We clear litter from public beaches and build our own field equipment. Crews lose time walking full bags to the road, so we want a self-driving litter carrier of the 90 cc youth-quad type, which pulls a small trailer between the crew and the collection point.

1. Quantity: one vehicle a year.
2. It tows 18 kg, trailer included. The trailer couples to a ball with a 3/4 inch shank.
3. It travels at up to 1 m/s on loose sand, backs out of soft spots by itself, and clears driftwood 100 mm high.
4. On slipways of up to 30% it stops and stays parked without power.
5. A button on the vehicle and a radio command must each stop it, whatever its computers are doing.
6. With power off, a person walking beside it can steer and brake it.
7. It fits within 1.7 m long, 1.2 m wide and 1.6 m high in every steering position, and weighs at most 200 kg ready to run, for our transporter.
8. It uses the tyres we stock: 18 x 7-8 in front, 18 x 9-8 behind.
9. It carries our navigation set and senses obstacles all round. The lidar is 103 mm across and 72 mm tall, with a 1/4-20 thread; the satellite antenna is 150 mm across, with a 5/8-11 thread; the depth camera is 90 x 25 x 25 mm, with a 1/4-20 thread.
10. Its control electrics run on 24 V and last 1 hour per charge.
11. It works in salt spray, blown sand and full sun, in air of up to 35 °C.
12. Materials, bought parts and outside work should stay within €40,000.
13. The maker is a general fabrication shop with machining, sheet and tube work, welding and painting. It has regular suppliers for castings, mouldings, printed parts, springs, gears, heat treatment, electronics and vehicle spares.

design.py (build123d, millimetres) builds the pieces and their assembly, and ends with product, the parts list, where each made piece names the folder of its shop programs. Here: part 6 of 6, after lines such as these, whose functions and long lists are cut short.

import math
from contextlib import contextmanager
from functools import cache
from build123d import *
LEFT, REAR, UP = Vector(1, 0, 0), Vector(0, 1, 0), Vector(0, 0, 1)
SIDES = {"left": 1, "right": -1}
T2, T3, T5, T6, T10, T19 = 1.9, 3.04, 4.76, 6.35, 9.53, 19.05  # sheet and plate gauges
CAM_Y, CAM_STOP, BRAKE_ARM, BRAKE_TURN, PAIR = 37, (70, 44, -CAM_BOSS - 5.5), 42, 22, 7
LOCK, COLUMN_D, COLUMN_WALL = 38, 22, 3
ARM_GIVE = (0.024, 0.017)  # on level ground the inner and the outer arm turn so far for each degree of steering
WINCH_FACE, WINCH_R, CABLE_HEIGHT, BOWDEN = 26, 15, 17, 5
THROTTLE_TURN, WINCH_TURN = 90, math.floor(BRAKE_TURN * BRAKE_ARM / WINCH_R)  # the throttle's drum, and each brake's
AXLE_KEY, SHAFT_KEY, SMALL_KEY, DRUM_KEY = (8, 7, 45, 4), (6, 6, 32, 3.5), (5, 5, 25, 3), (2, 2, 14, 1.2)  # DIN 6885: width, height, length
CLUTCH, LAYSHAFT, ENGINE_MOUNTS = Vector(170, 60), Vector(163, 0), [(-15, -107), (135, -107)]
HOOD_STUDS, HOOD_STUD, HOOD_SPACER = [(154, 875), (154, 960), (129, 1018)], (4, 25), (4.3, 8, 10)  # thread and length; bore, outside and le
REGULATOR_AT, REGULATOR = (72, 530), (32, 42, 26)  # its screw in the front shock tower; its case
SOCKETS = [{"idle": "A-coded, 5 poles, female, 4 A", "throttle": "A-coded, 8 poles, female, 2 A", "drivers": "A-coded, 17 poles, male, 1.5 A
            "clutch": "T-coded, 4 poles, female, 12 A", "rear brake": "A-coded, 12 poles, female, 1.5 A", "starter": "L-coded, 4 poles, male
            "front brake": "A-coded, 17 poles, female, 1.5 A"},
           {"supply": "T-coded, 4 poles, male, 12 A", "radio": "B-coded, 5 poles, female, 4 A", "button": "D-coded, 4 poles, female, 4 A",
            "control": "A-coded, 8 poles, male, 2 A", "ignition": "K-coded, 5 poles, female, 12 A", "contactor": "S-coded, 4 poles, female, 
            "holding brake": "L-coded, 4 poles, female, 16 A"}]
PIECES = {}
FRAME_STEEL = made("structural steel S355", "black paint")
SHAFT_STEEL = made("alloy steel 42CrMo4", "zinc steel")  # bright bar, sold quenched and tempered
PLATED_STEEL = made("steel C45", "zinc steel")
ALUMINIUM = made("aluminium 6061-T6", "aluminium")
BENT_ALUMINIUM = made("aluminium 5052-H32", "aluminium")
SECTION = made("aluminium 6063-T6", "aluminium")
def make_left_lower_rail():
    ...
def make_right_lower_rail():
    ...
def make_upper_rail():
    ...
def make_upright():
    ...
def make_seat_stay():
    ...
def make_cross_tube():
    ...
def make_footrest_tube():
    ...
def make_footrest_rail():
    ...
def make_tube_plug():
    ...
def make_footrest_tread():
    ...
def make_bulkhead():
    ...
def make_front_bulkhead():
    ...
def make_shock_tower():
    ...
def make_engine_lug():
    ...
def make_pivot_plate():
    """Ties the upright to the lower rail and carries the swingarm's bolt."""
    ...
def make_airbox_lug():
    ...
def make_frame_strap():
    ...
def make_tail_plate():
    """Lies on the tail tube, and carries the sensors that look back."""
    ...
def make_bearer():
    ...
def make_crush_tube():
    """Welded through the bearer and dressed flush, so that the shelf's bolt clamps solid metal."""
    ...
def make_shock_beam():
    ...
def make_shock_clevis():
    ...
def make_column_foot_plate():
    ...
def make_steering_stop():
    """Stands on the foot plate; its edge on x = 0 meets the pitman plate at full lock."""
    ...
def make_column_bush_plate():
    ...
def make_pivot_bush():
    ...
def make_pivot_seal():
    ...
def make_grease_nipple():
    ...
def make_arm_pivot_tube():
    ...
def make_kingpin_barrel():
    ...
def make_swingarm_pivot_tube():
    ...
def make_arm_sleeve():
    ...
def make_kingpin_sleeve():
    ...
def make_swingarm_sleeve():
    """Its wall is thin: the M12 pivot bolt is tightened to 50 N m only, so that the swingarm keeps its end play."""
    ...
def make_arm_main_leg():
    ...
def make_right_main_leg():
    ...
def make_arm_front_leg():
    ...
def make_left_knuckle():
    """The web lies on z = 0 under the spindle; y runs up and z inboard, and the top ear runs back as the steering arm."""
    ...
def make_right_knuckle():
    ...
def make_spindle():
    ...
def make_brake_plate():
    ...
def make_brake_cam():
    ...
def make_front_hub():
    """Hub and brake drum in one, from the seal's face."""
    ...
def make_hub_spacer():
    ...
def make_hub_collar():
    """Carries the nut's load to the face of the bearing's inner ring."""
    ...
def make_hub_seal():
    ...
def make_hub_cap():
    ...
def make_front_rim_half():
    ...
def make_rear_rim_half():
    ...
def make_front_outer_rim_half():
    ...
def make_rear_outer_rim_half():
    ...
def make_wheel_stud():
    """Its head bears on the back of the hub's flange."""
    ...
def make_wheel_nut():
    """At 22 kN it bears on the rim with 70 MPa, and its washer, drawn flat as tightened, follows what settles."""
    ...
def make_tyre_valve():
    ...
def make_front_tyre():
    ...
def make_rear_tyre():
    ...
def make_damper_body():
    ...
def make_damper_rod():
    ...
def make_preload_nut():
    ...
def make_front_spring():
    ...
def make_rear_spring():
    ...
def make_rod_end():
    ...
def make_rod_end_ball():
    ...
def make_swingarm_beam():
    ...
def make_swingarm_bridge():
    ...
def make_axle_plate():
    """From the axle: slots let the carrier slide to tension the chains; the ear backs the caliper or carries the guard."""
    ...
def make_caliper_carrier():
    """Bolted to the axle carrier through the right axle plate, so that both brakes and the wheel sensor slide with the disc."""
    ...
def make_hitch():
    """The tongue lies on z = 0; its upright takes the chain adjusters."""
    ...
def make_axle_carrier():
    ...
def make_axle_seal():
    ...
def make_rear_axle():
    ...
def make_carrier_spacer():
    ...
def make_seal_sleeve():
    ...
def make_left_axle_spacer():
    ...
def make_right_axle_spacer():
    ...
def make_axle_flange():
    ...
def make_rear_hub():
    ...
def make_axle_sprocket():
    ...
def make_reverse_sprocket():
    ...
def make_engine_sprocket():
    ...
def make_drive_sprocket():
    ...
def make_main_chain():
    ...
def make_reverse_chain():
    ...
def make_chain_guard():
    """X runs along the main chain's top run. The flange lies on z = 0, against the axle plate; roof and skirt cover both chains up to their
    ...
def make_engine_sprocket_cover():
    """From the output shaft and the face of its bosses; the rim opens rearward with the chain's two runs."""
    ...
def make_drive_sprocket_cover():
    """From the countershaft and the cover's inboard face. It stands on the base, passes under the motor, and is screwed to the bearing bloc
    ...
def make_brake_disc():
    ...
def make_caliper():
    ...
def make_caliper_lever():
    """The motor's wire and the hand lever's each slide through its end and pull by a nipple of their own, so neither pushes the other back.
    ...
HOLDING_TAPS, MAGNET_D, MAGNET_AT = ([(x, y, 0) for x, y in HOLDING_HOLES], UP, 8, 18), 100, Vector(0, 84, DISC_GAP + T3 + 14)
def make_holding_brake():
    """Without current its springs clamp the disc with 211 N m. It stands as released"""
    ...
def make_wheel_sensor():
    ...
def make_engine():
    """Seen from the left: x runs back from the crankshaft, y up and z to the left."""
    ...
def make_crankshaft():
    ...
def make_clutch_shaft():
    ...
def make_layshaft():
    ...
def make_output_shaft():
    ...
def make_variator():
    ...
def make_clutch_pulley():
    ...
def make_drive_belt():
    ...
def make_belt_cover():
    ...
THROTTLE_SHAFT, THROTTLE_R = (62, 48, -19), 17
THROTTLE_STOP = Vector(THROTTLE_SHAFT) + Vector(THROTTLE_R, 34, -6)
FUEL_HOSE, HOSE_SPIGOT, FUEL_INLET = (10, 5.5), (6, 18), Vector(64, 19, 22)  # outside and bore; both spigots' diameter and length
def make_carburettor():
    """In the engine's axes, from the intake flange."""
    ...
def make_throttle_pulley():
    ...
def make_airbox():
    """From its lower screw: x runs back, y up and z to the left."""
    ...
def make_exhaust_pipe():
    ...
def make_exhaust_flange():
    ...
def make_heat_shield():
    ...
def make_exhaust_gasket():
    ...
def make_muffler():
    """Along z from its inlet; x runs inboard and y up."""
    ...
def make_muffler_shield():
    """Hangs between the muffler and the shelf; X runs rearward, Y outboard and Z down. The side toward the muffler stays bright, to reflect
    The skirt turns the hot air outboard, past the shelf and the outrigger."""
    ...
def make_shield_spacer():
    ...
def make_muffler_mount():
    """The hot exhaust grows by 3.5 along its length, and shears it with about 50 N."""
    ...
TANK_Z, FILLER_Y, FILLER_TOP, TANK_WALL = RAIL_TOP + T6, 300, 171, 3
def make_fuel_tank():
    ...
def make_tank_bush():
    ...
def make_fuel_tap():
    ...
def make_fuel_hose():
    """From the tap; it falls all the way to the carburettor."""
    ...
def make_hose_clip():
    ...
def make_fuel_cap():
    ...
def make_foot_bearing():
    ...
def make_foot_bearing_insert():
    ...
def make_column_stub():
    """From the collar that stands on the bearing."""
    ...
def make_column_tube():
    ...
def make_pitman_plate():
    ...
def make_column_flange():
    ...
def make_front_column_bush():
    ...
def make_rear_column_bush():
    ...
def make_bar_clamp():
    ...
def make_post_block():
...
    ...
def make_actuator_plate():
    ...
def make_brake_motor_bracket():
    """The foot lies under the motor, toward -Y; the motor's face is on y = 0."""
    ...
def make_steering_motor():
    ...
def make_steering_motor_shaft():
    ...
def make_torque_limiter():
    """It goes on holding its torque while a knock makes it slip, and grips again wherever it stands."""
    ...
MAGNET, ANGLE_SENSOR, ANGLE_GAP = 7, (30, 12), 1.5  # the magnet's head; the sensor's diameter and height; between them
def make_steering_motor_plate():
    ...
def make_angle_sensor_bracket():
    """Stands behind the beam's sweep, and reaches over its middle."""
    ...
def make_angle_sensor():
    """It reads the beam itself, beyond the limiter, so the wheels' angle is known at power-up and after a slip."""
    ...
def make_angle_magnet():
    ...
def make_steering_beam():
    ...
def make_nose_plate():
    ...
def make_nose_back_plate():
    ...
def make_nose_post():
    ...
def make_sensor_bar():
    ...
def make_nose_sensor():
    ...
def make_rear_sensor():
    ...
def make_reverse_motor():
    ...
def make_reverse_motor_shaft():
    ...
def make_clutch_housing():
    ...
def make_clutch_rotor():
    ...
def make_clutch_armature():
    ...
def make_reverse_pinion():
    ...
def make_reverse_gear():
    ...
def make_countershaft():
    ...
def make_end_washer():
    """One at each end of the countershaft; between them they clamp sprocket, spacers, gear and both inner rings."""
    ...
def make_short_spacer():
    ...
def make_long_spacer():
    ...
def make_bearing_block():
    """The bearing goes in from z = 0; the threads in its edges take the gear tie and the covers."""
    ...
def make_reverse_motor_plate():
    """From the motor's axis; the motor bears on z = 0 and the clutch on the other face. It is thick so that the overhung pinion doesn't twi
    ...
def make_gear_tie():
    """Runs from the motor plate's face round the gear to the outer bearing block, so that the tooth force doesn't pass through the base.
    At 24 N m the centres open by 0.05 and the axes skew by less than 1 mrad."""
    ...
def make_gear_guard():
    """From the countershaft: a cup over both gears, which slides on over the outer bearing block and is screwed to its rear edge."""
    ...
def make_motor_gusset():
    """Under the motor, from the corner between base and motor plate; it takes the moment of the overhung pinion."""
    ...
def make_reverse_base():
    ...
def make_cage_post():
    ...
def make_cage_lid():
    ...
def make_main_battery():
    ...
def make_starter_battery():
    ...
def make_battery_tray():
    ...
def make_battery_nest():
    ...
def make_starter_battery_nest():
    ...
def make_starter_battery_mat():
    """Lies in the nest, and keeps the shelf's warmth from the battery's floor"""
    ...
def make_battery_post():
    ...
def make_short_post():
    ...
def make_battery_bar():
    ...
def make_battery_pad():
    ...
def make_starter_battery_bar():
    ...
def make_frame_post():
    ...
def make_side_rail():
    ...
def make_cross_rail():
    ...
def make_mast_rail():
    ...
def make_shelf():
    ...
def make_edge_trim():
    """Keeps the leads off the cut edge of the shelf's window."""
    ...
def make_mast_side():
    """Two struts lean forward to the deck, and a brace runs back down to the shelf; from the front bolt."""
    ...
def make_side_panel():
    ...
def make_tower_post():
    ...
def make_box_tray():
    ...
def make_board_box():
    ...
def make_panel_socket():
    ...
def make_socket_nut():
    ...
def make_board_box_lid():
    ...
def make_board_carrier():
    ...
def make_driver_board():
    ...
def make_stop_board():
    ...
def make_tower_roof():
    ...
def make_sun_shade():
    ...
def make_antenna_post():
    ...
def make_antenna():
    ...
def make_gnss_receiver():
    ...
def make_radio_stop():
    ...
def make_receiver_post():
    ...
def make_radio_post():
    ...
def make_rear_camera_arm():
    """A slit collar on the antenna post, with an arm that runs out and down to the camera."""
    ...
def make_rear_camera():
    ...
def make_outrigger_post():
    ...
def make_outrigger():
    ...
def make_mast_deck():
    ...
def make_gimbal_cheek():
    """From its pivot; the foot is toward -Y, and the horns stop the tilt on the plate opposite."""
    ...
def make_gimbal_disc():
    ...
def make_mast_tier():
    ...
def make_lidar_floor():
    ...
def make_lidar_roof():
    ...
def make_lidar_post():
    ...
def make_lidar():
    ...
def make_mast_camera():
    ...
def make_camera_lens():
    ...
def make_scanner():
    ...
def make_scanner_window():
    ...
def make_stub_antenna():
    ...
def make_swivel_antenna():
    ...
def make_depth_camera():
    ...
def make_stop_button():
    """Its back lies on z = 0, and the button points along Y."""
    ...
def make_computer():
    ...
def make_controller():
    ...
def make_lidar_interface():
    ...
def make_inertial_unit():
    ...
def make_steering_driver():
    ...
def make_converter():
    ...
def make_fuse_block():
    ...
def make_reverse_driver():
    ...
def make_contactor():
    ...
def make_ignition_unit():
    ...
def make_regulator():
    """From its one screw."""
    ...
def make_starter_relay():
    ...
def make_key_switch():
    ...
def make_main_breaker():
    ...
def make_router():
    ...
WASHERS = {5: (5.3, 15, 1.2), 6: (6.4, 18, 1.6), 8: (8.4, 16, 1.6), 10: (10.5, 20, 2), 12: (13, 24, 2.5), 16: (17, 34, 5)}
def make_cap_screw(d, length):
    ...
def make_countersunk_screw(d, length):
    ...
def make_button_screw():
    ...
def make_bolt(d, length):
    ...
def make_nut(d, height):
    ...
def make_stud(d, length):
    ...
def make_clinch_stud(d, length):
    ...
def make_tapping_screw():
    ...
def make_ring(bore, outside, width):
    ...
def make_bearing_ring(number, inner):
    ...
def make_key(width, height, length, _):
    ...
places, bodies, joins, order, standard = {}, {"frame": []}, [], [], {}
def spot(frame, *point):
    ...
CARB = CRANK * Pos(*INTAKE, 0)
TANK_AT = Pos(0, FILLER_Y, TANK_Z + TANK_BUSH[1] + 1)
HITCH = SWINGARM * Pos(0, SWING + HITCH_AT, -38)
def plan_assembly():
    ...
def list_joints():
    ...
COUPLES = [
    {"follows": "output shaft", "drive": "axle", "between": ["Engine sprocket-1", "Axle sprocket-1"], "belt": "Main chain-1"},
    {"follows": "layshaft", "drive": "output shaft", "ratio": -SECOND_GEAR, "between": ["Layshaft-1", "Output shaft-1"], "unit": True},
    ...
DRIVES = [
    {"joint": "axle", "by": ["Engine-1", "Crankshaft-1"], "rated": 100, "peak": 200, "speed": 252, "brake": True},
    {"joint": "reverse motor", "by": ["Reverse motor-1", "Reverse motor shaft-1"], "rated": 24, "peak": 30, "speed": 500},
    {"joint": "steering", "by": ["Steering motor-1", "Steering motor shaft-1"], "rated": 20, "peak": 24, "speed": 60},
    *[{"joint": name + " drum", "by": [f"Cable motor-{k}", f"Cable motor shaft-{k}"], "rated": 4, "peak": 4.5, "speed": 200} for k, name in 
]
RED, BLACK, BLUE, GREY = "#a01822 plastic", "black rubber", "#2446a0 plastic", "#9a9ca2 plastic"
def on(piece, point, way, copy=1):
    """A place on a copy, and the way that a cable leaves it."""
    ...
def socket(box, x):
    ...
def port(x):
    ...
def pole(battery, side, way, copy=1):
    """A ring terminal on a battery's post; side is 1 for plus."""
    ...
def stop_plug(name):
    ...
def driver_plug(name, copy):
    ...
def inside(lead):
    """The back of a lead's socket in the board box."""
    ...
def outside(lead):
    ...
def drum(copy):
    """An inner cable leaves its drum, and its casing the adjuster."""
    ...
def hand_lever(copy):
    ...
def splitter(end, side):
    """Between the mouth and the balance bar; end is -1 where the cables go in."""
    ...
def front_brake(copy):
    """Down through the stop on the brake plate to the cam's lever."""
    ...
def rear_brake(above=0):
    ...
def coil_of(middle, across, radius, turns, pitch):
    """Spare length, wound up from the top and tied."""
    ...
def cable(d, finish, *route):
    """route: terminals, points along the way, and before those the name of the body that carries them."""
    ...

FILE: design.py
def list_cables():
    return [
        # Bowden cables and hoses
        cable(22, BLACK, on("Airbox", (-6, 25, 24), -LEFT), (131, 643, 437), (80, 571, 482), (8, 433, 479), on("Carburettor", (108, 48, 0), LEFT)),
        cable(BOWDEN, BLACK, *drum(1), (-197, 94, 803), (-186, 88, 734), (-72, 139, 714), (-43, 148, 681), "frame", (-39, 192, 583), (-31, 287, 525),
              on("Carburettor", THROTTLE_STOP, -REAR), on("Throttle pulley", (THROTTLE_R, 0, -6), REAR)),
        cable(BOWDEN, BLACK, *drum(2), (47, 110, 816), (18, 120, 796), (-18, 180, 728), "frame", (-92, 222, 609), (-129, 290, 562), (-136, 407, 540), (-123, 578, 504),
              (-122, 617, 480), (-117, 681, 407), "swingarm", (-120, 748, 361), (-143, 897, 357), *rear_brake(0)),
        cable(BOWDEN, BLACK, *drum(3), (-158, 10, 836), (-38, 107, 806), *splitter(-1, -1)),
        cable(BOWDEN, BLACK, *hand_lever(2), (-99, 135, 872), (-69, 108, 830), (-40, 116, 803), *splitter(-1, 1)),
        cable(BOWDEN, BLACK, *splitter(1, -1), (166, 138, 778), (166, 148, 731), (62, 158, 672), "frame", (73, 175, 541), (66, 70, 440), (87, 7, 385),
              "left arm", (187, -31, 359), *front_brake(1)),
        cable(BOWDEN, BLACK, *splitter(1, 1), (173, 149, 764), (161, 145, 705), (23, 133, 678), "frame", (-68, 127, 604), (-62, 66, 440), (-87, 7, 385),
              "right arm", (-187, -31, 359), *front_brake(2)),
        cable(BOWDEN, BLACK, *hand_lever(1), (50, 125, 858), (5, 110, 802), (-13, 127, 735), "frame", (-29, 186, 593), (-63, 329, 540), (-87, 427, 518), (-107, 548, 470),
              (-120, 664, 395), "swingarm", (-130, 749, 369), (-143, 899, 366), *rear_brake(PAIR)),
        # 24 V
        cable(8, RED, pole("Main battery", 1, -REAR, 1), pole("Main battery", -1, -REAR, 2)),
        cable(8, RED, pole("Main battery", 1, -REAR, 2), socket("Main breaker", -12)),
        cable(8, RED, socket("Main breaker", 12), (-301, 550, 452), (-129, 564, 493), (-3, 650, 589), (113, 745, 619), (159, 766, 637), socket("Fuse block", -20)),
        cable(8, BLACK, pole("Main battery", -1, LEFT, 1), (-218, 571, 408), (-114, 581, 484), (16, 675, 669), (190, 732, 615), socket("Fuse block", -10)),
        cable(10, RED, socket("Fuse block", 0), (150, 749, 620), (77, 688, 593), (59, 671, 479), (129, 617, 407), (218, 546, 388), socket("Contactor", 30)),
        cable(8, RED, socket("Contactor", -20), (248, 517, 304), (248, 520, 258), socket("Reverse driver", -20)),
        cable(8, RED, socket("Contactor", 10), (243, 511, 401), (232, 495, 519), (208, 455, 640), (200, 442, 730), (200, 475, 783), (200, 540, 834), (196, 595, 868),
              (186, 655, 879), (172, 686, 852), socket("Steering driver", 30)),
        cable(7, RED, socket("Steering driver", 14), (170, 671, 846), (177, 646, 869), (186, 598, 860), (191, 544, 827), (190, 480, 775), (160, 440, 735), (82, 436, 699),
              (23, 478, 663), on("Steering motor", (0, 0, -198), -UP)),
        cable(10, BLACK, socket("Reverse driver", 0), (235, 526, 258), (202, 521, 311), (204, 496, 400), (210, 556, 428), on("Reverse motor", (0, 42, -139), REAR)),
        cable(6, RED, socket("Fuse block", 10), (234, 732, 596), socket("Converter", -42)),
        cable(6, RED, socket("Fuse block", 20), (178, 777, 653), (180, 873, 747), (178, 875, 850), (160, 835, 898), (110, 795, 898), (20, 775, 862), (-74, 783, 868), outside("supply")),
        cable(4, RED, stop_plug("throttle"), (-65, 917, 879), driver_plug("supply", 1)),
        cable(4, RED, stop_plug("rear brake"), (-29, 917, 873), driver_plug("supply", 2)),
        cable(4, RED, stop_plug("front brake"), (65, 917, 879), driver_plug("supply", 3)),
        # The throttle motor swings close over the nose box, so its lead leaves the plug sideways, towards the column
        cable(6, GREY, outside("throttle"), (-71, 756, 804), (-98, 669, 689), (-110, 596, 639), (-114, 548, 624), (-128, 430, 608), (-139, 301, 579), (-101, 229, 555),
              (-13, 190, 580), "column", (-37, 193, 657), (-58, 157, 678), on("Cable motor", (0, 4, -121), REAR, 1)),
        cable(6, BLUE, outside("rear brake"), (82, 746, 767), (122, 585, 652), (123, 482, 637), (119, 422, 665), (92, 272, 790), "column", (142, 168, 669), (175, 132, 650),
              on("Cable motor", (0, 0, -123), -UP, 2)),
        cable(6, BLACK, outside("front brake"), (107, 758, 792), (120, 681, 686), (116, 560, 624), (122, 301, 592), (68, 207, 605), "column", (-5, 203, 740), (-107, 200, 806),
              (-199, 202, 848), (-265, 200, 876), (-330, 186, 901), (-390, 161, 902), (-404, 152, 881), (-396, 151, 856), on("Cable motor", (0, 0, -123), -UP, 3)),
        # From the boards to the sockets of their box
        cable(4, RED, stop_plug("supply"), inside("supply")),
        *[cable(3, BLACK, stop_plug(lead), inside(lead)) for lead in SOCKETS[1] if lead != "supply"],
        cable(3, BLACK, stop_plug("clutch"), (40, 935, 835), inside("clutch")),
        cable(3, BLACK, stop_plug("idle"), (-65, 900, 846), inside("idle")),
        cable(3, BLACK, stop_plug("starter"), inside("starter")),
        cable(3, BLACK, driver_plug("control", 1), (-56, 880, 822), inside("drivers")),
        cable(3, BLACK, driver_plug("control", 2), (-14, 880, 822), inside("drivers")),
        cable(3, BLACK, driver_plug("control", 3), (50, 876, 816), (-8, 890, 830), inside("drivers")),
        cable(4, GREY, driver_plug("motor", 1), inside("throttle")),
        cable(4, BLUE, driver_plug("motor", 2), inside("rear brake")),
        cable(4, BLACK, driver_plug("motor", 3), inside("front brake")),
        # Stop circuit
        cable(5, BLACK, outside("button"), (2, 760, 922), (75, 685, 987), (105, 607, 984), on("Stop button", (0, -16, 32), -REAR)),
        cable(4, RED, outside("radio"), (2, 780, 892), (162, 799, 905), (211, 894, 927), on("Radio stop", (-24, 0, 14), -LEFT)),
        cable(4, BLACK, outside("contactor"), (70, 767, 821), (49, 712, 602), (57, 672, 466), (139, 619, 396), (249, 551, 379), socket("Contactor", 40)),
        cable(4, BLACK, outside("clutch"), (19, 767, 781), (42, 712, 603), (50, 673, 460), (148, 634, 391), (295, 647, 397), on("Clutch housing", (0, 39, 12), REAR)),
        cable(5, BLACK, outside("holding brake"), (63, 760, 840), (-42, 708, 604), (-64, 696, 421), "swingarm", (-78, 779, 345), (-113, 931, 392), (-163, 1090, 366),
              on("Holding brake", MAGNET_AT + Vector(0, MAGNET_D / 2 + 8, 26), REAR)),
        cable(4, BLACK, outside("ignition"), (45, 770, 830), (115, 593, 651), (111, 500, 614), (111, 300, 597), (60, 177, 651), (30, 124, 692), socket("Ignition unit", 18)),
        cable(4, BLACK, outside("starter"), (66, 775, 800), (58, 755, 700), (56, 762, 630), socket("Starter relay", 14)),
        cable(3, BLACK, outside("idle"), (-90, 756, 804), (-100, 669, 696), (-108, 596, 646), (-112, 548, 631), (-126, 430, 615), (-138, 301, 586), (-100, 226, 562),
              (-20, 186, 590), "column", (-28, 192, 680), (-12, 140, 745), (14, 100, 800), (26, 118, 832), (24, 152, 824), on("Idle switch", (0, 0, 46), UP)),
        # 12 V
        cable(5, RED, socket("Converter", -28), (200, 620, 630), (214, 470, 690), (212, 452, 750), (208, 490, 812), (185, 505, 870), (135, 480, 915), (101, 478, 955), (92, 538, 998),
              (77, 621, 1022), socket("Computer", 42)),
        cable(5, RED, socket("Converter", -14), (204, 598, 626), (206, 480, 698), (210, 461, 754), (206, 498, 806), (183, 515, 866), (118, 494, 912), (77, 483, 928), port(54)),
        cable(4, RED, socket("Converter", 0), (200, 720, 632), (192, 840, 690), (188, 876, 770), (188, 884, 850), (190, 885, 905), (196, 820, 922), (186, 765, 945), (160, 742, 964),
              socket("Router", -10)),
        cable(4, RED, socket("Converter", 14), (206, 710, 634), (198, 842, 686), (194, 880, 768), (194, 888, 850), (198, 888, 908), (210, 825, 925), (205, 795, 975),
              on("Gnss receiver", (-10, -16, 14), -REAR)),
        cable(4, BLACK, socket("Converter", 28), (166, 584, 623), (159, 522, 707), (114, 476, 867), (87, 383, 974), (91, 331, 1010), (82, 301, 1044),
              socket("Lidar interface", -20)),
        # Signals
        cable(10, BLACK, on("Lidar", (0, 62, 9), REAR), "frame", (34, 538, 1169), (58, 631, 1126), (63, 712, 1071), (55, 714, 1011), (32, 623, 986), (21, 534, 1004),
              (14, 425, 1002), (89, 350, 1017), (92, 308, 1050), (52, 286, 1065), (14, 296, 1060), socket("Lidar interface", 0)),
        cable(7, BLACK, on("Scanner", (20, 24, 10), REAR), (25, 467, 1240), "frame", (52, 522, 1155), (75, 629, 1132), (51, 658, 1075), socket("Computer", 30)),
        cable(6, BLACK, on("Mast camera", (33, 0, 14), LEFT), (71, 420, 1205), "frame", (59, 520, 1147), (57, 619, 1109), socket("Computer", 19)),
        cable(4, BLACK, socket("Inertial unit", 0), "frame", (20, 500, 1126), (18, 603, 1103), socket("Computer", 9)),
        cable(4, BLACK, on("Depth camera", (0, 12.5, 12.5), REAR), (2, 574, 1010), socket("Computer", 0)),
        cable(5, BLUE, socket("Lidar interface", 20), (-71, 296, 1054), (-92, 454, 1049), (-80, 611, 1059), socket("Computer", -42)),
        cable(5, BLUE, port(42), (-16, 591, 1033), (-27, 590, 1063), socket("Computer", -32)),
        cable(5, BLUE, socket("Router", 8), (93, 655, 1014), socket("Computer", -8)),
        cable(4, BLACK, on("Gnss receiver", (8, -16, 14), -REAR), (112, 715, 1030), (47, 632, 1042), socket("Computer", -16)),
        cable(4, BLACK, on("Rear camera", (0, -14, 14), -REAR), (121, 841, 1063), (19, 728, 1056), socket("Computer", -24)),
        cable(4, BLACK, on("Antenna", (-30, -20, 6), -UP), (127, 800, 1083), (150, 786, 1042), on("Gnss receiver", (0, -16, 52), -REAR)),
        cable(5, GREY, port(30), (56, 470, 846), (86, 423, 793), (99, 412, 744), (102, 507, 656), (131, 564, 687), (205, 596, 785), (178, 632, 846), socket("Steering driver", -8)),
        cable(5, GREY, socket("Steering driver", -28), (176, 608, 838), (189, 555, 775), (172, 472, 648), (174, 399, 607), (200, 298, 590), *coil_of((236, 234, 537), (0.9, -0.44, 0), 32, 1, 6),
              (217, 272, 583), (227, 370, 504), (223, 425, 404), (225, 483, 331), socket("Reverse driver", 20)),
        cable(4, BLACK, port(-12), (-17, 491, 948), on("Angle sensor", (0, -ANGLE_SENSOR[0] / 2 - 5, -ANGLE_SENSOR[1] / 2), -REAR)),
        cable(4, BLACK, port(18), (37, 511, 843), (36, 658, 837), outside("control")),
        cable(7, BLACK, port(-42), (-45, 517, 831), (-30, 679, 836), outside("drivers")),
        cable(4, BLACK, port(-30), (-30, 496, 860), (-35, 523, 702), (-69, 620, 592), (-81, 642, 520), (-80, 650, 400), "swingarm", (-29, 759, 289),
              on("Wheel sensor", (0, 0, -26), -UP)),
        cable(4, BLACK, port(-18), (43, 425, 833), (21, 259, 771), (54, 135, 677), (60, 82, 628), (86, 75, 607), on("Nose sensor", (0, -20, 10), -REAR, 2)),
        cable(4, BLACK, on("Nose sensor", (-19, 0, 10), -LEFT, 2), (44, 113, 649), (-110, 111, 627), on("Nose sensor", (19, 0, 10), LEFT, 1)),
        cable(4, BLACK, port(-6), (68, 551, 906), (127, 676, 822), (124, 818, 669), (159, 927, 606), (141, 1004, 629), on("Rear sensor", (0, 11, 10), REAR, 1)),
        cable(3, BLACK, on("Rear sensor", (0, 0, 50), UP, 1), (137, 1121, 671), on("Rear sensor", (0, 11, 10), REAR, 2)),
        cable(3, BLACK, on("Rear sensor", (0, 0, 50), UP, 2), (137, 1191, 671), on("Rear sensor", (0, 11, 10), REAR, 3)),
        cable(3, BLACK, on("Rear sensor", (0, 0, 50), UP, 3), (180, 1200, 692), (160, 1205, 630), (190, 1150, 596), (150, 1115, 602), (95, 1088, 602), (54, 1090, 588),
              on("Rear sensor", (0, 11, 10), REAR, 6)),
        cable(3, BLACK, on("Rear sensor", (0, 0, 50), UP, 6), (22, 1097, 639), (5, 1093, 601), on("Rear sensor", (0, 11, 10), REAR, 5)),
        cable(3, BLACK, on("Rear sensor", (0, 0, 50), UP, 5), (-8, 1108, 646), (-20, 1102, 614), on("Rear sensor", (0, 11, 10), REAR, 4)),
        cable(2, BLACK, on("Swivel antenna", (0, 0, -6), -UP), (-82, 344, 1243), (-85, 385, 1222), (-74, 442, 1199), "frame", (-78, 470, 1150),
              on("Computer", (-55, -40, 46), -LEFT)),
        cable(2, BLACK, on("Stub antenna", (0, 0, -6), -UP, 1), (-72, 348, 1245), (-82, 385, 1222), (-70, 442, 1199), "frame", (-72, 470, 1152),
              on("Computer", (-55, -30, 46), -LEFT)),
        cable(2, BLACK, on("Stub antenna", (0, 0, -6), -UP, 2), (-64, 342, 1242), (-79, 385, 1223), (-62, 442, 1199), "frame", (-65, 470, 1153),
              on("Computer", (-55, -20, 46), -LEFT)),
        # Engine
        cable(7, RED, pole("Starter battery", 1, LEFT), (112, 828, 722), (72, 826, 734), (50, 868, 728), socket("Key switch", -14)),
        cable(7, RED, socket("Key switch", 14), (40, 905, 712), (42, 830, 680), (70, 765, 650), socket("Starter relay", -15)),
        cable(7, RED, socket("Starter relay", -5), (54, 734, 590), (-18, 665, 502), (-83, 558, 443), (-98, 441, 419), on("Engine", (62, 78, -62), -UP)),
        cable(4, BLACK, socket("Key switch", 0), (48, 895, 700), (15, 740, 628), (-97, 558, 613), (-107, 396, 611), (-105, 288, 615), (-63, 184, 657), (-20, 140, 690),
              (40, 110, 700), (70, 60, 690), (89, 43, 627), (123, -9, 536), (98, -14, 471), on("Regulator", (4, 2 - REGULATOR[1], 12), -REAR)),
        cable(4, BLACK, on("Regulator", (-4, 2 - REGULATOR[1], 12), -REAR), (47, -7, 464), (2, 41, 447), (-35, 103, 417), (-38, 144, 417), (-78, 297, 441),
              on("Engine", (-12, 69, -80), REAR)),
        cable(7, BLACK, pole("Starter battery", -1, -LEFT), (127, 1011, 701), (130, 1029, 725), (128, 1013, 750), (130, 915, 742), (107, 845, 749), (56, 807, 726), (14, 778, 639),
              (-16, 732, 588), (-42, 649, 489), (-90, 568, 429), on("Engine", (CLUTCH.X, 60, -50), -UP)),
        cable(7, BLACK, socket("Ignition unit", 0), (66, 62, 708), (94, 36, 644), (37, 0, 546), *coil_of((22, -38, 421), (0, -0.88, 0.47), 70, 3, 7), (14, -4, 467), (-13, 33, 450),
              (-30, 99, 426), (-42, 144, 425), (-84, 295, 447), on("Engine", (0, 70, -90), REAR)),
        cable(6, BLACK, socket("Ignition unit", 9), (-6, 138, 698), (-47, 194, 617), (-64, 249, 452), (-103, 231, 376), on("Engine", (-135, 15, -72), -UP)),
    ]


if __name__ == "__main__":
    plan_assembly()
    assembly = Compound(children=[
        *[place * make_upper_rail() for place in places["Upper rail"]],  # Upper rail
        *[place * make_frame_strap() for place in places["Frame strap"]],  # Frame strap
        *[place * make_tail_plate() for place in places["Tail plate"]],  # Tail plate
        *[place * make_bearer() for place in places["Bearer"]],  # Bearer
        *[place * make_crush_tube() for place in places["Crush tube"]],  # Crush tube
        *[place * make_column_bush_plate() for place in places["Column bush plate"]],  # Column bush plate
        *[place * make_shock_beam() for place in places["Shock beam"]],  # Shock beam
        *[place * make_shock_clevis() for place in places["Shock clevis"]],  # Shock clevis
        *[place * make_upright() for place in places["Upright"]],  # Upright
        *[place * make_seat_stay() for place in places["Seat stay"]],  # Seat stay
        *[place * make_airbox_lug() for place in places["Airbox lug"]],  # Airbox lug
        *[place * make_shock_tower() for place in places["Shock tower"]],  # Shock tower
        *[place * make_left_lower_rail() for place in places["Left lower rail"]],  # Left lower rail
        *[place * make_cross_tube() for place in places["Cross tube"]],  # Cross tube
        *[place * make_right_lower_rail() for place in places["Right lower rail"]],  # Right lower rail
        *[place * make_front_bulkhead() for place in places["Front bulkhead"]],  # Front bulkhead
        *[place * make_bulkhead() for place in places["Bulkhead"]],  # Bulkhead
        *[place * make_column_foot_plate() for place in places["Column foot plate"]],  # Column foot plate
        *[place * make_steering_stop() for place in places["Steering stop"]],  # Steering stop
        *[place * make_engine_lug() for place in places["Engine lug"]],  # Engine lug
        *[place * make_footrest_tube() for place in places["Footrest tube"]],  # Footrest tube
        *[place * make_footrest_rail() for place in places["Footrest rail"]],  # Footrest rail
        *[place * make_footrest_tread() for place in places["Footrest tread"]],  # Footrest tread
        *[place * make_pivot_plate() for place in places["Pivot plate"]],  # Pivot plate
        *[place * make_tube_plug() for place in places["Tube plug"]],  # Tube plug
        *[place * make_foot_bearing() for place in places["Foot bearing"]],  # Foot bearing
        *[place * make_foot_bearing_insert() for place in places["Foot bearing insert"]],  # Foot bearing insert
        *[place * make_column_tube() for place in places["Column tube"]],  # Column tube
        *[place * make_pitman_plate() for place in places["Pitman plate"]],  # Pitman plate
        *[place * make_column_stub() for place in places["Column stub"]],  # Column stub
        *[place * make_column_flange() for place in places["Column flange"]],  # Column flange
        *[place * make_front_column_bush() for place in places["Front column bush"]],  # Front column bush
        *[place * make_rear_column_bush() for place in places["Rear column bush"]],  # Rear column bush
        *[place * make_sensor_bar() for place in places["Sensor bar"]],  # Sensor bar
        *[place * make_nose_sensor() for place in places["Nose sensor"]],  # Nose sensor
        *[place * make_nose_back_plate() for place in places["Nose back plate"]],  # Nose back plate
        *[place * make_nose_post() for place in places["Nose post"]],  # Nose post
        *[place * make_ignition_unit() for place in places["Ignition unit"]],  # Ignition unit
        *[place * make_nose_plate() for place in places["Nose plate"]],  # Nose plate
        *[place * make_regulator() for place in places["Regulator"]],  # Regulator

        *[place * make_arm_pivot_tube() for place in places["Arm pivot tube"]],  # Arm pivot tube
        *[place * make_arm_main_leg() for place in places["Arm main leg"]],  # Arm main leg
        *[place * make_arm_front_leg() for place in places["Arm front leg"]],  # Arm front leg
        *[place * make_kingpin_barrel() for place in places["Kingpin barrel"]],  # Kingpin barrel
        *[place * make_pivot_bush() for place in places["Pivot bush"]],  # Pivot bush
        *[place * make_arm_sleeve() for place in places["Arm sleeve"]],  # Arm sleeve
        *[place * make_pivot_seal() for place in places["Pivot seal"]],  # Pivot seal
        *[place * make_grease_nipple() for place in places["Grease nipple"]],  # Grease nipple
        *[place * make_kingpin_sleeve() for place in places["Kingpin sleeve"]],  # Kingpin sleeve
        *[place * make_damper_body() for place in places["Damper body"]],  # Damper body
        *[place * make_damper_rod() for place in places["Damper rod"]],  # Damper rod
        *[place * make_front_spring() for place in places["Front spring"]],  # Front spring
        *[place * make_preload_nut() for place in places["Preload nut"]],  # Preload nut
        *[place * make_left_knuckle() for place in places["Left knuckle"]],  # Left knuckle
        *[place * make_spindle() for place in places["Spindle"]],  # Spindle
        *[place * make_brake_plate() for place in places["Brake plate"]],  # Brake plate
        *[place * make_brake_cam() for place in places["Brake cam"]],  # Brake cam
        *[place * make_front_hub() for place in places["Front hub"]],  # Front hub
        *[place * make_hub_seal() for place in places["Hub seal"]],  # Hub seal
        *[place * make_hub_spacer() for place in places["Hub spacer"]],  # Hub spacer
        *[place * make_wheel_stud() for place in places["Wheel stud"]],  # Wheel stud
        *[place * make_hub_collar() for place in places["Hub collar"]],  # Hub collar
        *[place * make_hub_cap() for place in places["Hub cap"]],  # Hub cap
        *[place * make_tie_rod() for place in places["Tie rod"]],  # Tie rod
        *[place * make_rod_end() for place in places["Rod end"]],  # Rod end
        *[place * make_rod_end_ball() for place in places["Rod end ball"]],  # Rod end ball
        *[place * make_right_main_leg() for place in places["Right main leg"]],  # Right main leg
        *[place * make_right_knuckle() for place in places["Right knuckle"]],  # Right knuckle
        *[place * make_engine() for place in places["Engine"]],  # Engine
        *[place * make_crankshaft() for place in places["Crankshaft"]],  # Crankshaft
        *[place * make_clutch_shaft() for place in places["Clutch shaft"]],  # Clutch shaft
        *[place * make_layshaft() for place in places["Layshaft"]],  # Layshaft
        *[place * make_output_shaft() for place in places["Output shaft"]],  # Output shaft
        *[place * make_variator() for place in places["Variator"]],  # Variator
        *[place * make_clutch_pulley() for place in places["Clutch pulley"]],  # Clutch pulley
        *[place * make_drive_belt() for place in places["Drive belt"]],  # Drive belt
        *[place * make_belt_cover() for place in places["Belt cover"]],  # Belt cover
        *[place * make_engine_sprocket() for place in places["Engine sprocket"]],  # Engine sprocket
        *[place * make_carburettor() for place in places["Carburettor"]],  # Carburettor
        *[place * make_throttle_pulley() for place in places["Throttle pulley"]],  # Throttle pulley
        *[place * make_exhaust_gasket() for place in places["Exhaust gasket"]],  # Exhaust gasket
        *[place * make_exhaust_flange() for place in places["Exhaust flange"]],  # Exhaust flange
        *[place * make_exhaust_pipe() for place in places["Exhaust pipe"]],  # Exhaust pipe
        *[place * make_heat_shield() for place in places["Heat shield"]],  # Heat shield
        *[place * make_muffler_mount() for place in places["Muffler mount"]],  # Muffler mount
        *[place * make_muffler() for place in places["Muffler"]],  # Muffler
        *[place * make_airbox() for place in places["Airbox"]],  # Airbox
        *[place * make_fuel_tank() for place in places["Fuel tank"]],  # Fuel tank
        *[place * make_fuel_tap() for place in places["Fuel tap"]],  # Fuel tap
        *[place * make_tank_bush() for place in places["Tank bush"]],  # Tank bush
        *[place * make_fuel_hose() for place in places["Fuel hose"]],  # Fuel hose
        *[place * make_hose_clip() for place in places["Hose clip"]],  # Hose clip
        *[place * make_fuel_cap() for place in places["Fuel cap"]],  # Fuel cap
        *[place * make_swingarm_pivot_tube() for place in places["Swingarm pivot tube"]],  # Swingarm pivot tube
        *[place * make_swingarm_beam() for place in places["Swingarm beam"]],  # Swingarm beam
        *[place * make_swingarm_bridge() for place in places["Swingarm bridge"]],  # Swingarm bridge
        *[place * make_axle_plate() for place in places["Axle plate"]],  # Axle plate
        *[place * make_hitch() for place in places["Hitch"]],  # Hitch
        *[place * make_swingarm_sleeve() for place in places["Swingarm sleeve"]],  # Swingarm sleeve
        *[place * make_axle_carrier() for place in places["Axle carrier"]],  # Axle carrier
        *[place * make_axle_seal() for place in places["Axle seal"]],  # Axle seal
        *[place * make_carrier_spacer() for place in places["Carrier spacer"]],  # Carrier spacer
        *[place * make_caliper_carrier() for place in places["Caliper carrier"]],  # Caliper carrier
        *[place * make_wheel_sensor() for place in places["Wheel sensor"]],  # Wheel sensor
        *[place * make_rear_axle() for place in places["Rear axle"]],  # Rear axle
        *[place * make_seal_sleeve() for place in places["Seal sleeve"]],  # Seal sleeve
        *[place * make_axle_flange() for place in places["Axle flange"]],  # Axle flange
        *[place * make_axle_sprocket() for place in places["Axle sprocket"]],  # Axle sprocket
        *[place * make_reverse_sprocket() for place in places["Reverse sprocket"]],  # Reverse sprocket
        *[place * make_left_axle_spacer() for place in places["Left axle spacer"]],  # Left axle spacer
        *[place * make_rear_hub() for place in places["Rear hub"]],  # Rear hub
        *[place * make_brake_disc() for place in places["Brake disc"]],  # Brake disc
        *[place * make_right_axle_spacer() for place in places["Right axle spacer"]],  # Right axle spacer
        *[place * make_caliper() for place in places["Caliper"]],  # Caliper
        *[place * make_caliper_lever() for place in places["Caliper lever"]],  # Caliper lever
        *[place * make_holding_brake() for place in places["Holding brake"]],  # Holding brake
        *[place * make_chain_guard() for place in places["Chain guard"]],  # Chain guard
        *[place * make_rear_spring() for place in places["Rear spring"]],  # Rear spring
        *[place * make_main_chain() for place in places["Main chain"]],  # Main chain
        *[place * make_engine_sprocket_cover() for place in places["Engine sprocket cover"]],  # Engine sprocket cover
        *[place * make_reverse_base() for place in places["Reverse base"]],  # Reverse base
        *[place * make_countershaft() for place in places["Countershaft"]],  # Countershaft
        *[place * make_reverse_gear() for place in places["Reverse gear"]],  # Reverse gear
        *[place * make_short_spacer() for place in places["Short spacer"]],  # Short spacer
        *[place * make_long_spacer() for place in places["Long spacer"]],  # Long spacer
        *[place * make_bearing_block() for place in places["Bearing block"]],  # Bearing block
        *[place * make_drive_sprocket() for place in places["Drive sprocket"]],  # Drive sprocket
        *[place * make_end_washer() for place in places["End washer"]],  # End washer
        *[place * make_reverse_motor_plate() for place in places["Reverse motor plate"]],  # Reverse motor plate
        *[place * make_motor_gusset() for place in places["Motor gusset"]],  # Motor gusset
        *[place * make_reverse_motor() for place in places["Reverse motor"]],  # Reverse motor
        *[place * make_reverse_motor_shaft() for place in places["Reverse motor shaft"]],  # Reverse motor shaft
        *[place * make_clutch_housing() for place in places["Clutch housing"]],  # Clutch housing
        *[place * make_clutch_rotor() for place in places["Clutch rotor"]],  # Clutch rotor
        *[place * make_clutch_armature() for place in places["Clutch armature"]],  # Clutch armature
        *[place * make_reverse_pinion() for place in places["Reverse pinion"]],  # Reverse pinion
        *[place * make_gear_guard() for place in places["Gear guard"]],  # Gear guard
        *[place * make_gear_tie() for place in places["Gear tie"]],  # Gear tie
        *[place * make_reverse_driver() for place in places["Reverse driver"]],  # Reverse driver
        *[place * make_cage_post() for place in places["Cage post"]],  # Cage post
        *[place * make_cage_lid() for place in places["Cage lid"]],  # Cage lid
        *[place * make_contactor() for place in places["Contactor"]],  # Contactor
        *[place * make_reverse_chain() for place in places["Reverse chain"]],  # Reverse chain
        *[place * make_drive_sprocket_cover() for place in places["Drive sprocket cover"]],  # Drive sprocket cover
        *[place * make_battery_tray() for place in places["Battery tray"]],  # Battery tray
        *[place * make_battery_nest() for place in places["Battery nest"]],  # Battery nest
        *[place * make_battery_post() for place in places["Battery post"]],  # Battery post
        *[place * make_main_battery() for place in places["Main battery"]],  # Main battery
        *[place * make_battery_bar() for place in places["Battery bar"]],  # Battery bar
        *[place * make_battery_pad() for place in places["Battery pad"]],  # Battery pad
        *[place * make_main_breaker() for place in places["Main breaker"]],  # Main breaker
        *[place * make_actuator_plate() for place in places["Actuator plate"]],  # Actuator plate
        *[place * make_brake_motor_bracket() for place in places["Brake motor bracket"]],  # Brake motor bracket
        *[place * make_cable_motor() for place in places["Cable motor"]],  # Cable motor
        *[place * make_cable_motor_shaft() for place in places["Cable motor shaft"]],  # Cable motor shaft
        *[place * make_cable_drum() for place in places["Cable drum"]],  # Cable drum
        *[place * make_cable_stop() for place in places["Cable stop"]],  # Cable stop
        *[place * make_cable_adjuster() for place in places["Cable adjuster"]],  # Cable adjuster
        *[place * make_idle_block() for place in places["Idle block"]],  # Idle block
        *[place * make_idle_switch() for place in places["Idle switch"]],  # Idle switch
        *[place * make_cable_splitter() for place in places["Cable splitter"]],  # Cable splitter
        *[place * make_balance_bar() for place in places["Balance bar"]],  # Balance bar
        *[place * make_bar_clamp() for place in places["Bar clamp"]],  # Bar clamp
        *[place * make_handlebar() for place in places["Handlebar"]],  # Handlebar
        *[place * make_crossbar() for place in places["Crossbar"]],  # Crossbar
        *[place * make_lever_perch() for place in places["Lever perch"]],  # Lever perch
        *[place * make_brake_lever() for place in places["Brake lever"]],  # Brake lever
        *[place * make_grip() for place in places["Grip"]],  # Grip
        *[place * make_bar_end_plug() for place in places["Bar end plug"]],  # Bar end plug
        *[place * make_post_block() for place in places["Post block"]],  # Post block
        *[place * make_shelf() for place in places["Shelf"]],  # Shelf
        *[place * make_edge_trim() for place in places["Edge trim"]],  # Edge trim
        *[place * make_starter_relay() for place in places["Starter relay"]],  # Starter relay
        *[place * make_frame_post() for place in places["Frame post"]],  # Frame post
        *[place * make_tower_post() for place in places["Tower post"]],  # Tower post
        *[place * make_outrigger_post() for place in places["Outrigger post"]],  # Outrigger post
        *[place * make_starter_battery_nest() for place in places["Starter battery nest"]],  # Starter battery nest
        *[place * make_short_post() for place in places["Short post"]],  # Short post
        *[place * make_muffler_shield() for place in places["Muffler shield"]],  # Muffler shield
        *[place * make_shield_spacer() for place in places["Shield spacer"]],  # Shield spacer
        *[place * make_cross_rail() for place in places["Cross rail"]],  # Cross rail
        *[place * make_side_rail() for place in places["Side rail"]],  # Side rail
        *[place * make_mast_rail() for place in places["Mast rail"]],  # Mast rail
        *[place * make_steering_motor_plate() for place in places["Steering motor plate"]],  # Steering motor plate
        *[place * make_steering_motor() for place in places["Steering motor"]],  # Steering motor
        *[place * make_steering_motor_shaft() for place in places["Steering motor shaft"]],  # Steering motor shaft
        *[place * make_torque_limiter() for place in places["Torque limiter"]],  # Torque limiter
        *[place * make_controller() for place in places["Controller"]],  # Controller
        *[place * make_mast_side() for place in places["Mast side"]],  # Mast side
        *[place * make_stop_button() for place in places["Stop button"]],  # Stop button
        *[place * make_side_panel() for place in places["Side panel"]],  # Side panel
        *[place * make_steering_driver() for place in places["Steering driver"]],  # Steering driver
        *[place * make_converter() for place in places["Converter"]],  # Converter
        *[place * make_fuse_block() for place in places["Fuse block"]],  # Fuse block
        *[place * make_starter_battery_mat() for place in places["Starter battery mat"]],  # Starter battery mat
        *[place * make_starter_battery() for place in places["Starter battery"]],  # Starter battery
        *[place * make_starter_battery_bar() for place in places["Starter battery bar"]],  # Starter battery bar
        *[place * make_key_switch() for place in places["Key switch"]],  # Key switch
        *[place * make_outrigger() for place in places["Outrigger"]],  # Outrigger
        *[place * make_rear_sensor() for place in places["Rear sensor"]],  # Rear sensor
        *[place * make_steering_beam() for place in places["Steering beam"]],  # Steering beam
        *[place * make_angle_magnet() for place in places["Angle magnet"]],  # Angle magnet
        *[place * make_angle_sensor_bracket() for place in places["Angle sensor bracket"]],  # Angle sensor bracket
        *[place * make_angle_sensor() for place in places["Angle sensor"]],  # Angle sensor
        *[place * make_mast_deck() for place in places["Mast deck"]],  # Mast deck
        *[place * make_gimbal_cheek() for place in places["Gimbal cheek"]],  # Gimbal cheek
        *[place * make_depth_camera() for place in places["Depth camera"]],  # Depth camera
        *[place * make_lidar_interface() for place in places["Lidar interface"]],  # Lidar interface
        *[place * make_mast_tier() for place in places["Mast tier"]],  # Mast tier
        *[place * make_gimbal_disc() for place in places["Gimbal disc"]],  # Gimbal disc
        *[place * make_computer() for place in places["Computer"]],  # Computer
        *[place * make_lidar_floor() for place in places["Lidar floor"]],  # Lidar floor
        *[place * make_inertial_unit() for place in places["Inertial unit"]],  # Inertial unit
        *[place * make_lidar() for place in places["Lidar"]],  # Lidar
        *[place * make_mast_camera() for place in places["Mast camera"]],  # Mast camera
        *[place * make_camera_lens() for place in places["Camera lens"]],  # Camera lens
        *[place * make_lidar_post() for place in places["Lidar post"]],  # Lidar post
        *[place * make_lidar_roof() for place in places["Lidar roof"]],  # Lidar roof
        *[place * make_scanner() for place in places["Scanner"]],  # Scanner
        *[place * make_scanner_window() for place in places["Scanner window"]],  # Scanner window
        *[place * make_stub_antenna() for place in places["Stub antenna"]],  # Stub antenna
        *[place * make_swivel_antenna() for place in places["Swivel antenna"]],  # Swivel antenna
        *[place * make_ball_post() for place in places["Ball post"]],  # Ball post
        *[place * make_steering_rod() for place in places["Steering rod"]],  # Steering rod
        *[place * make_box_tray() for place in places["Box tray"]],  # Box tray
        *[place * make_board_box() for place in places["Board box"]],  # Board box
        *[place * make_board_carrier() for place in places["Board carrier"]],  # Board carrier
        *[place * make_stop_board() for place in places["Stop board"]],  # Stop board
        *[place * make_driver_board() for place in places["Driver board"]],  # Driver board
        *[place * make_panel_socket() for place in places["Idle socket"]],  # Idle socket
        *[place * make_panel_socket() for place in places["Throttle socket"]],  # Throttle socket
        *[place * make_panel_socket() for place in places["Drivers socket"]],  # Drivers socket
        *[place * make_panel_socket() for place in places["Clutch socket"]],  # Clutch socket
        *[place * make_panel_socket() for place in places["Rear brake socket"]],  # Rear brake socket
        *[place * make_panel_socket() for place in places["Starter socket"]],  # Starter socket
        *[place * make_panel_socket() for place in places["Front brake socket"]],  # Front brake socket
        *[place * make_panel_socket() for place in places["Supply socket"]],  # Supply socket
        *[place * make_panel_socket() for place in places["Radio socket"]],  # Radio socket
        *[place * make_panel_socket() for place in places["Button socket"]],  # Button socket
        *[place * make_panel_socket() for place in places["Control socket"]],  # Control socket
        *[place * make_panel_socket() for place in places["Ignition socket"]],  # Ignition socket
        *[place * make_panel_socket() for place in places["Contactor socket"]],  # Contactor socket
        *[place * make_panel_socket() for place in places["Holding brake socket"]],  # Holding brake socket
        *[place * make_socket_nut() for place in places["Socket nut"]],  # Socket nut
        *[place * make_board_box_lid() for place in places["Board box lid"]],  # Board box lid
        *[place * make_tower_roof() for place in places["Tower roof"]],  # Tower roof
        *[place * make_router() for place in places["Router"]],  # Router
        *[place * make_antenna_post() for place in places["Antenna post"]],  # Antenna post
        *[place * make_gnss_receiver() for place in places["Gnss receiver"]],  # Gnss receiver
        *[place * make_receiver_post() for place in places["Receiver post"]],  # Receiver post
        *[place * make_radio_stop() for place in places["Radio stop"]],  # Radio stop
        *[place * make_radio_post() for place in places["Radio post"]],  # Radio post
        *[place * make_sun_shade() for place in places["Sun shade"]],  # Sun shade
        *[place * make_rear_camera_arm() for place in places["Rear camera arm"]],  # Rear camera arm
        *[place * make_rear_camera() for place in places["Rear camera"]],  # Rear camera
        *[place * make_antenna() for place in places["Antenna"]],  # Antenna
        *[place * make_front_rim_half() for place in places["Front rim half"]],  # Front rim half
        *[place * make_front_outer_rim_half() for place in places["Front outer rim half"]],  # Front outer rim half
        *[place * make_tyre_valve() for place in places["Tyre valve"]],  # Tyre valve
        *[place * make_front_tyre() for place in places["Front tyre"]],  # Front tyre
        *[place * make_rear_rim_half() for place in places["Rear rim half"]],  # Rear rim half
        *[place * make_rear_outer_rim_half() for place in places["Rear outer rim half"]],  # Rear outer rim half
        *[place * make_rear_tyre() for place in places["Rear tyre"]],  # Rear tyre
        *[place * make_wheel_nut() for place in places["Wheel nut"]],  # Wheel nut
        *[place * make_bearing_ring(6004, True) for place in places["Bearing 6004 inner ring"]],  # Bearing 6004 inner ring
        *[place * make_bearing_ring(6004, False) for place in places["Bearing 6004 outer ring"]],  # Bearing 6004 outer ring
        *[place * make_bearing_ring(6202, True) for place in places["Bearing 6202 inner ring"]],  # Bearing 6202 inner ring
        *[place * make_bearing_ring(6202, False) for place in places["Bearing 6202 outer ring"]],  # Bearing 6202 outer ring
        *[place * make_bearing_ring(6205, True) for place in places["Bearing 6205 inner ring"]],  # Bearing 6205 inner ring
        *[place * make_bearing_ring(6205, False) for place in places["Bearing 6205 outer ring"]],  # Bearing 6205 outer ring
        *[place * make_bolt(6, 12) for place in places["Bolt M6x12"]],  # Bolt M6x12
        *[place * make_bolt(6, 35) for place in places["Bolt M6x35"]],  # Bolt M6x35
        *[place * make_bolt(8, 16) for place in places["Bolt M8x16"]],  # Bolt M8x16
        *[place * make_bolt(8, 20) for place in places["Bolt M8x20"]],  # Bolt M8x20
        *[place * make_bolt(8, 25) for place in places["Bolt M8x25"]],  # Bolt M8x25
        *[place * make_bolt(8, 30) for place in places["Bolt M8x30"]],  # Bolt M8x30
        *[place * make_bolt(8, 35) for place in places["Bolt M8x35"]],  # Bolt M8x35
        *[place * make_bolt(8, 40) for place in places["Bolt M8x40"]],  # Bolt M8x40
        *[place * make_bolt(8, 90) for place in places["Bolt M8x90"]],  # Bolt M8x90
        *[place * make_bolt(10, 20) for place in places["Bolt M10x20"]],  # Bolt M10x20
        *[place * make_bolt(10, 30) for place in places["Bolt M10x30"]],  # Bolt M10x30
        *[place * make_bolt(10, 45) for place in places["Bolt M10x45"]],  # Bolt M10x45
        *[place * make_bolt(10, 50) for place in places["Bolt M10x50"]],  # Bolt M10x50
        *[place * make_bolt(10, 90) for place in places["Bolt M10x90"]],  # Bolt M10x90
        *[place * make_bolt(10, 150) for place in places["Bolt M10x150"]],  # Bolt M10x150
        *[place * make_bolt(10, 180) for place in places["Bolt M10x180"]],  # Bolt M10x180
        *[place * make_bolt(12, 180) for place in places["Bolt M12x180"]],  # Bolt M12x180
        *[place * make_button_screw() for place in places["Button screw M4x10"]],  # Button screw M4x10
        *[place * make_clinch_stud(*HOOD_STUD) for place in places["Clinch stud M4x25"]],  # Clinch stud M4x25
        *[place * make_countersunk_screw(5, 20) for place in places["Countersunk screw M5x20"]],  # Countersunk screw M5x20
        *[place * make_countersunk_screw(6, 30) for place in places["Countersunk screw M6x30"]],  # Countersunk screw M6x30
        *[place * make_countersunk_screw(8, 25) for place in places["Countersunk screw M8x25"]],  # Countersunk screw M8x25
        *[place * make_key(*DRUM_KEY) for place in places["Key 2x2x14"]],  # Key 2x2x14
        *[place * make_key(*SMALL_KEY) for place in places["Key 5x5x25"]],  # Key 5x5x25
        *[place * make_key(*SHAFT_KEY) for place in places["Key 6x6x32"]],  # Key 6x6x32
        *[place * make_key(*AXLE_KEY) for place in places["Key 8x7x45"]],  # Key 8x7x45
        *[place * make_nut(4, 5) for place in places["Lock nut M4"]],  # Lock nut M4
        *[place * make_nut(5, 6.2) for place in places["Lock nut M5"]],  # Lock nut M5
        *[place * make_nut(6, 7) for place in places["Lock nut M6"]],  # Lock nut M6
        *[place * make_nut(8, 9.2) for place in places["Lock nut M8"]],  # Lock nut M8
        *[place * make_nut(10, 11.4) for place in places["Lock nut M10"]],  # Lock nut M10
        *[place * make_nut(12, 14.4) for place in places["Lock nut M12"]],  # Lock nut M12
        *[place * make_nut(16, 19.6) for place in places["Lock nut M16"]],  # Lock nut M16
        *[place * make_cap_screw(3, 8) for place in places["Screw M3x8"]],  # Screw M3x8
        *[place * make_cap_screw(3, 10) for place in places["Screw M3x10"]],  # Screw M3x10
        *[place * make_cap_screw(3, 12) for place in places["Screw M3x12"]],  # Screw M3x12
        *[place * make_cap_screw(4, 8) for place in places["Screw M4x8"]],  # Screw M4x8
        *[place * make_cap_screw(4, 10) for place in places["Screw M4x10"]],  # Screw M4x10
        *[place * make_cap_screw(4, 12) for place in places["Screw M4x12"]],  # Screw M4x12
        *[place * make_cap_screw(4, 14) for place in places["Screw M4x14"]],  # Screw M4x14
        *[place * make_cap_screw(4, 16) for place in places["Screw M4x16"]],  # Screw M4x16
        *[place * make_cap_screw(4, 25) for place in places["Screw M4x25"]],  # Screw M4x25
        *[place * make_cap_screw(5, 12) for place in places["Screw M5x12"]],  # Screw M5x12
        *[place * make_cap_screw(5, 14) for place in places["Screw M5x14"]],  # Screw M5x14
        *[place * make_cap_screw(5, 16) for place in places["Screw M5x16"]],  # Screw M5x16
        *[place * make_cap_screw(5, 20) for place in places["Screw M5x20"]],  # Screw M5x20
        *[place * make_cap_screw(5, 25) for place in places["Screw M5x25"]],  # Screw M5x25
        *[place * make_cap_screw(5, 30) for place in places["Screw M5x30"]],  # Screw M5x30
        *[place * make_cap_screw(5, 35) for place in places["Screw M5x35"]],  # Screw M5x35
        *[place * make_cap_screw(5, 40) for place in places["Screw M5x40"]],  # Screw M5x40
        *[place * make_cap_screw(5, 50) for place in places["Screw M5x50"]],  # Screw M5x50
        *[place * make_cap_screw(5, 55) for place in places["Screw M5x55"]],  # Screw M5x55
        *[place * make_cap_screw(6, 10) for place in places["Screw M6x10"]],  # Screw M6x10
        *[place * make_cap_screw(6, 14) for place in places["Screw M6x14"]],  # Screw M6x14
        *[place * make_cap_screw(6, 16) for place in places["Screw M6x16"]],  # Screw M6x16
        *[place * make_cap_screw(6, 20) for place in places["Screw M6x20"]],  # Screw M6x20
        *[place * make_cap_screw(6, 35) for place in places["Screw M6x35"]],  # Screw M6x35
        *[place * make_cap_screw(6, 50) for place in places["Screw M6x50"]],  # Screw M6x50
        *[place * make_cap_screw(6, 70) for place in places["Screw M6x70"]],  # Screw M6x70
        *[place * make_cap_screw(8, 12) for place in places["Screw M8x12"]],  # Screw M8x12
        *[place * make_cap_screw(8, 16) for place in places["Screw M8x16"]],  # Screw M8x16
        *[place * make_cap_screw(8, 20) for place in places["Screw M8x20"]],  # Screw M8x20
        *[place * make_cap_screw(8, 40) for place in places["Screw M8x40"]],  # Screw M8x40
        *[place * make_cap_screw(8, 70) for place in places["Screw M8x70"]],  # Screw M8x70
        *[place * make_cap_screw(4, 20) for place in places["Striker screw M4x20"]],  # Striker screw M4x20
        *[place * make_stud(4, 6) for place in places["Set screw M4x6"]],  # Set screw M4x6
        *[place * make_stud(4, 16) for place in places["Stud M4x16"]],  # Stud M4x16
        *[place * make_stud(5, 30) for place in places["Stud M5x30"]],  # Stud M5x30
        *[place * make_stud(6, 60) for place in places["Stud M6x60"]],  # Stud M6x60
        *[place * make_tapping_screw() for place in places["Tapping screw 2.9x9.5"]],  # Tapping screw 2.9x9.5
        *[place * make_nut(8, 4) for place in places["Thin nut M8"]],  # Thin nut M8
        *[place * make_cap_screw(6.35, 11) for place in places["Tripod screw 11"]],  # Tripod screw 11
        *[place * make_cap_screw(6.35, 13) for place in places["Tripod screw 13"]],  # Tripod screw 13
        *[place * make_ring(*WASHERS[5]) for place in places["Washer M5"]],  # Washer M5
        *[place * make_ring(*WASHERS[6]) for place in places["Washer M6"]],  # Washer M6
        *[place * make_ring(*WASHERS[8]) for place in places["Washer M8"]],  # Washer M8
        *[place * make_ring(*WASHERS[10]) for place in places["Washer M10"]],  # Washer M10
        *[place * make_ring(*WASHERS[12]) for place in places["Washer M12"]],  # Washer M12
        *[place * make_ring(*WASHERS[16]) for place in places["Washer M16"]],  # Washer M16
    ])
    joints, loops, springs = list_joints()

    def steered(angle):
        """Caster presses the inner wheel down and lifts the outer one; their arms give as much."""
        left, right = ARM_GIVE if angle > 0 else reversed(ARM_GIVE)
        return {"steering": angle, "left arm": -left * angle, "right arm": -right * angle, "swingarm": 0}

    product = {
        "name": "Autonomous beach-litter carrier on a youth quad",
        "yearly": 1,
        "pieces": PIECES,
        "bodies": bodies,
        "joins": joins,
        "joints": joints,
        "stops": [{"joint": "column", "at": -s * LOCK, "between": ["Pitman plate-1", f"Steering stop-{k}"]} for k, s in enumerate(SIDES.values(), 1)]
                 + [{"joint": "throttle drum", "at": 0, "between": ["Striker screw M4x20-1", "Idle switch-1"]}],
        "loops": loops,
        "couples": COUPLES,
        "springs": springs,
        "drives": DRIVES,
        "rolls": {"along": [0, -1, 0], "wheels": [["left wheel", "Front tyre-1"], ["right wheel", "Front tyre-2"], ["axle", "Rear tyre-1", "Rear tyre-2"]], "driven_by": "axle"},
        "tools": [{"on": "Hitch-1", "at": list(spot(HITCH, 0, 60, T5)), "payload_kg": 18}],

        # 24 V, 37 A at most: two 12 V 20 Ah batteries in series -> 60 A breaker and main switch on top of them -> fuse block, which is the common return too
        #                          (8 mm, one core of 10 mm2 for each pole).
        #   contactor (30 A fuse; 10 mm, 2 x 4 mm2)
        #     20 A fuse (8 mm, 2 x 2.5 mm2) -> reverse driver, limited to 17 A -> reverse motor (10 mm black, 2 x 2.5 mm2 and its encoder's cores)
        #     10 A fuse (8 mm, 2 x 2.5 mm2) -> steering driver, limited to 6 A -> steering motor (7 mm red, 2 x 1 mm2 and its encoder's cores)
        #   stop board (7.5 A fuse; 6 mm, 2 x 1 mm2; 6.4 A at most). Each lead enters the board box by a sealed socket that takes no other plug.
        #     3 A, always on       -> two driver boards (limited to 1.25 A, 4 mm red) -> rear and front brake motors with their encoders (6 mm blue and black)
        #     5 A, through both stop relays -> the throttle's driver board (1.25 A) -> its motor and encoder (6 mm grey); coils of the contactor (0.15 A),
        #                             the reverse clutch (0.46 A), the holding brake (1.9 A) and the starter relay (0.15 A), 4 and 5 mm black, 0.5 mm2
        #     1 A                  -> reset button, radio stop (4 mm red), idle switch (3 mm black) and the controller's isolated contacts
        #   stop circuit           each contact of the stop button (5 mm black) holds one of two relays; the radio stop and the controller's watchdog hold the first too.
        #                             The ignition's 12 V comes to the board in the starter's lead, passes a second make contact of each relay, and leaves by a lead
        #                             of its own (4 mm black). When either relay drops, the supply fails or one of these leads is open, the spark is gone; a dropped
        #                             relay also lets the holding brake clamp the disc, opens contactor and clutch, and leaves starter and throttle dead, with no help
        #                             from the controller. So it stays until the reset button is pressed. Then the controller winds the throttle back to the idle
        #                             switch and zeroes its encoder there; its start contact is fed through that switch, so the engine cranks only at idle.
        # 12 V, 12.5 A: converter from the fuse block (10 A fuse; 6 mm red, 2 x 1 mm2) -> computer, controller, router, GNSS receiver, lidar interface (4 and 5 mm).
        #   computer               lidar by its interface, controller and router (5 mm blue); scanner and mast camera with their 12 V (7, 6 mm black);
        #                             the three antennas on the mast (2 mm coaxial); depth camera, rear camera, inertial unit and GNSS receiver on USB, 5 V 0.9 A each (4 mm black)
        #   controller             CAN to the steering and reverse drivers (5 mm grey); PWM and encoder lines of the three driver boards (7 mm black, 17 cores);
        #                             watchdog, reverse, start, idle and run lines of the stop board, steering angle sensor, wheel sensor,
        #                             two nose and six rear range sensors, each set in a chain (3 and 4 mm black)
        # 12 V, 40 A to start: starter battery -> key switch on top of it -> starter relay -> starter (7 mm red; 7 mm black return by the crankcase).
        #   5 A fuse in that relay -> both stop relays -> ignition unit, which has no other supply -> pick-up and earth (7 mm black), spark plug (6 mm black).
        #   generator -> regulator -> 10 A fuse on the battery's side of the key switch (4 mm black), so a running engine can't feed its own ignition.
        "cables": list_cables(),
        "order": order,
        "show": [
            {"move": {"throttle drum": 50, **steered(0)}, "seconds": 0.6},
            {"move": {"axle": 240, **steered(30)}, "seconds": 1.6},
            {"move": {"axle": 480, **steered(-30)}, "seconds": 1.8},
            {"move": {"throttle drum": 0, "front brake drum": WINCH_TURN, "rear brake drum": WINCH_TURN, **steered(0)}, "seconds": 0.8},
            {"move": {"front brake drum": 0, "rear brake drum": 0}, "seconds": 0.5},
            {"move": {"axle": 360}, "seconds": 1.5},
        ],
        "spec": {
            "grams": 160000,
            "volts": 24,
            "run_hours": 1,
            "flows": [{"of": "petrol", "bar": 0.02, "in": list(spot(TANK_AT, 0, 0, FILLER_TOP - 10)), "out": list(spot(CARB, FUEL_INLET)), "bore": 3.5}],
        },
    }
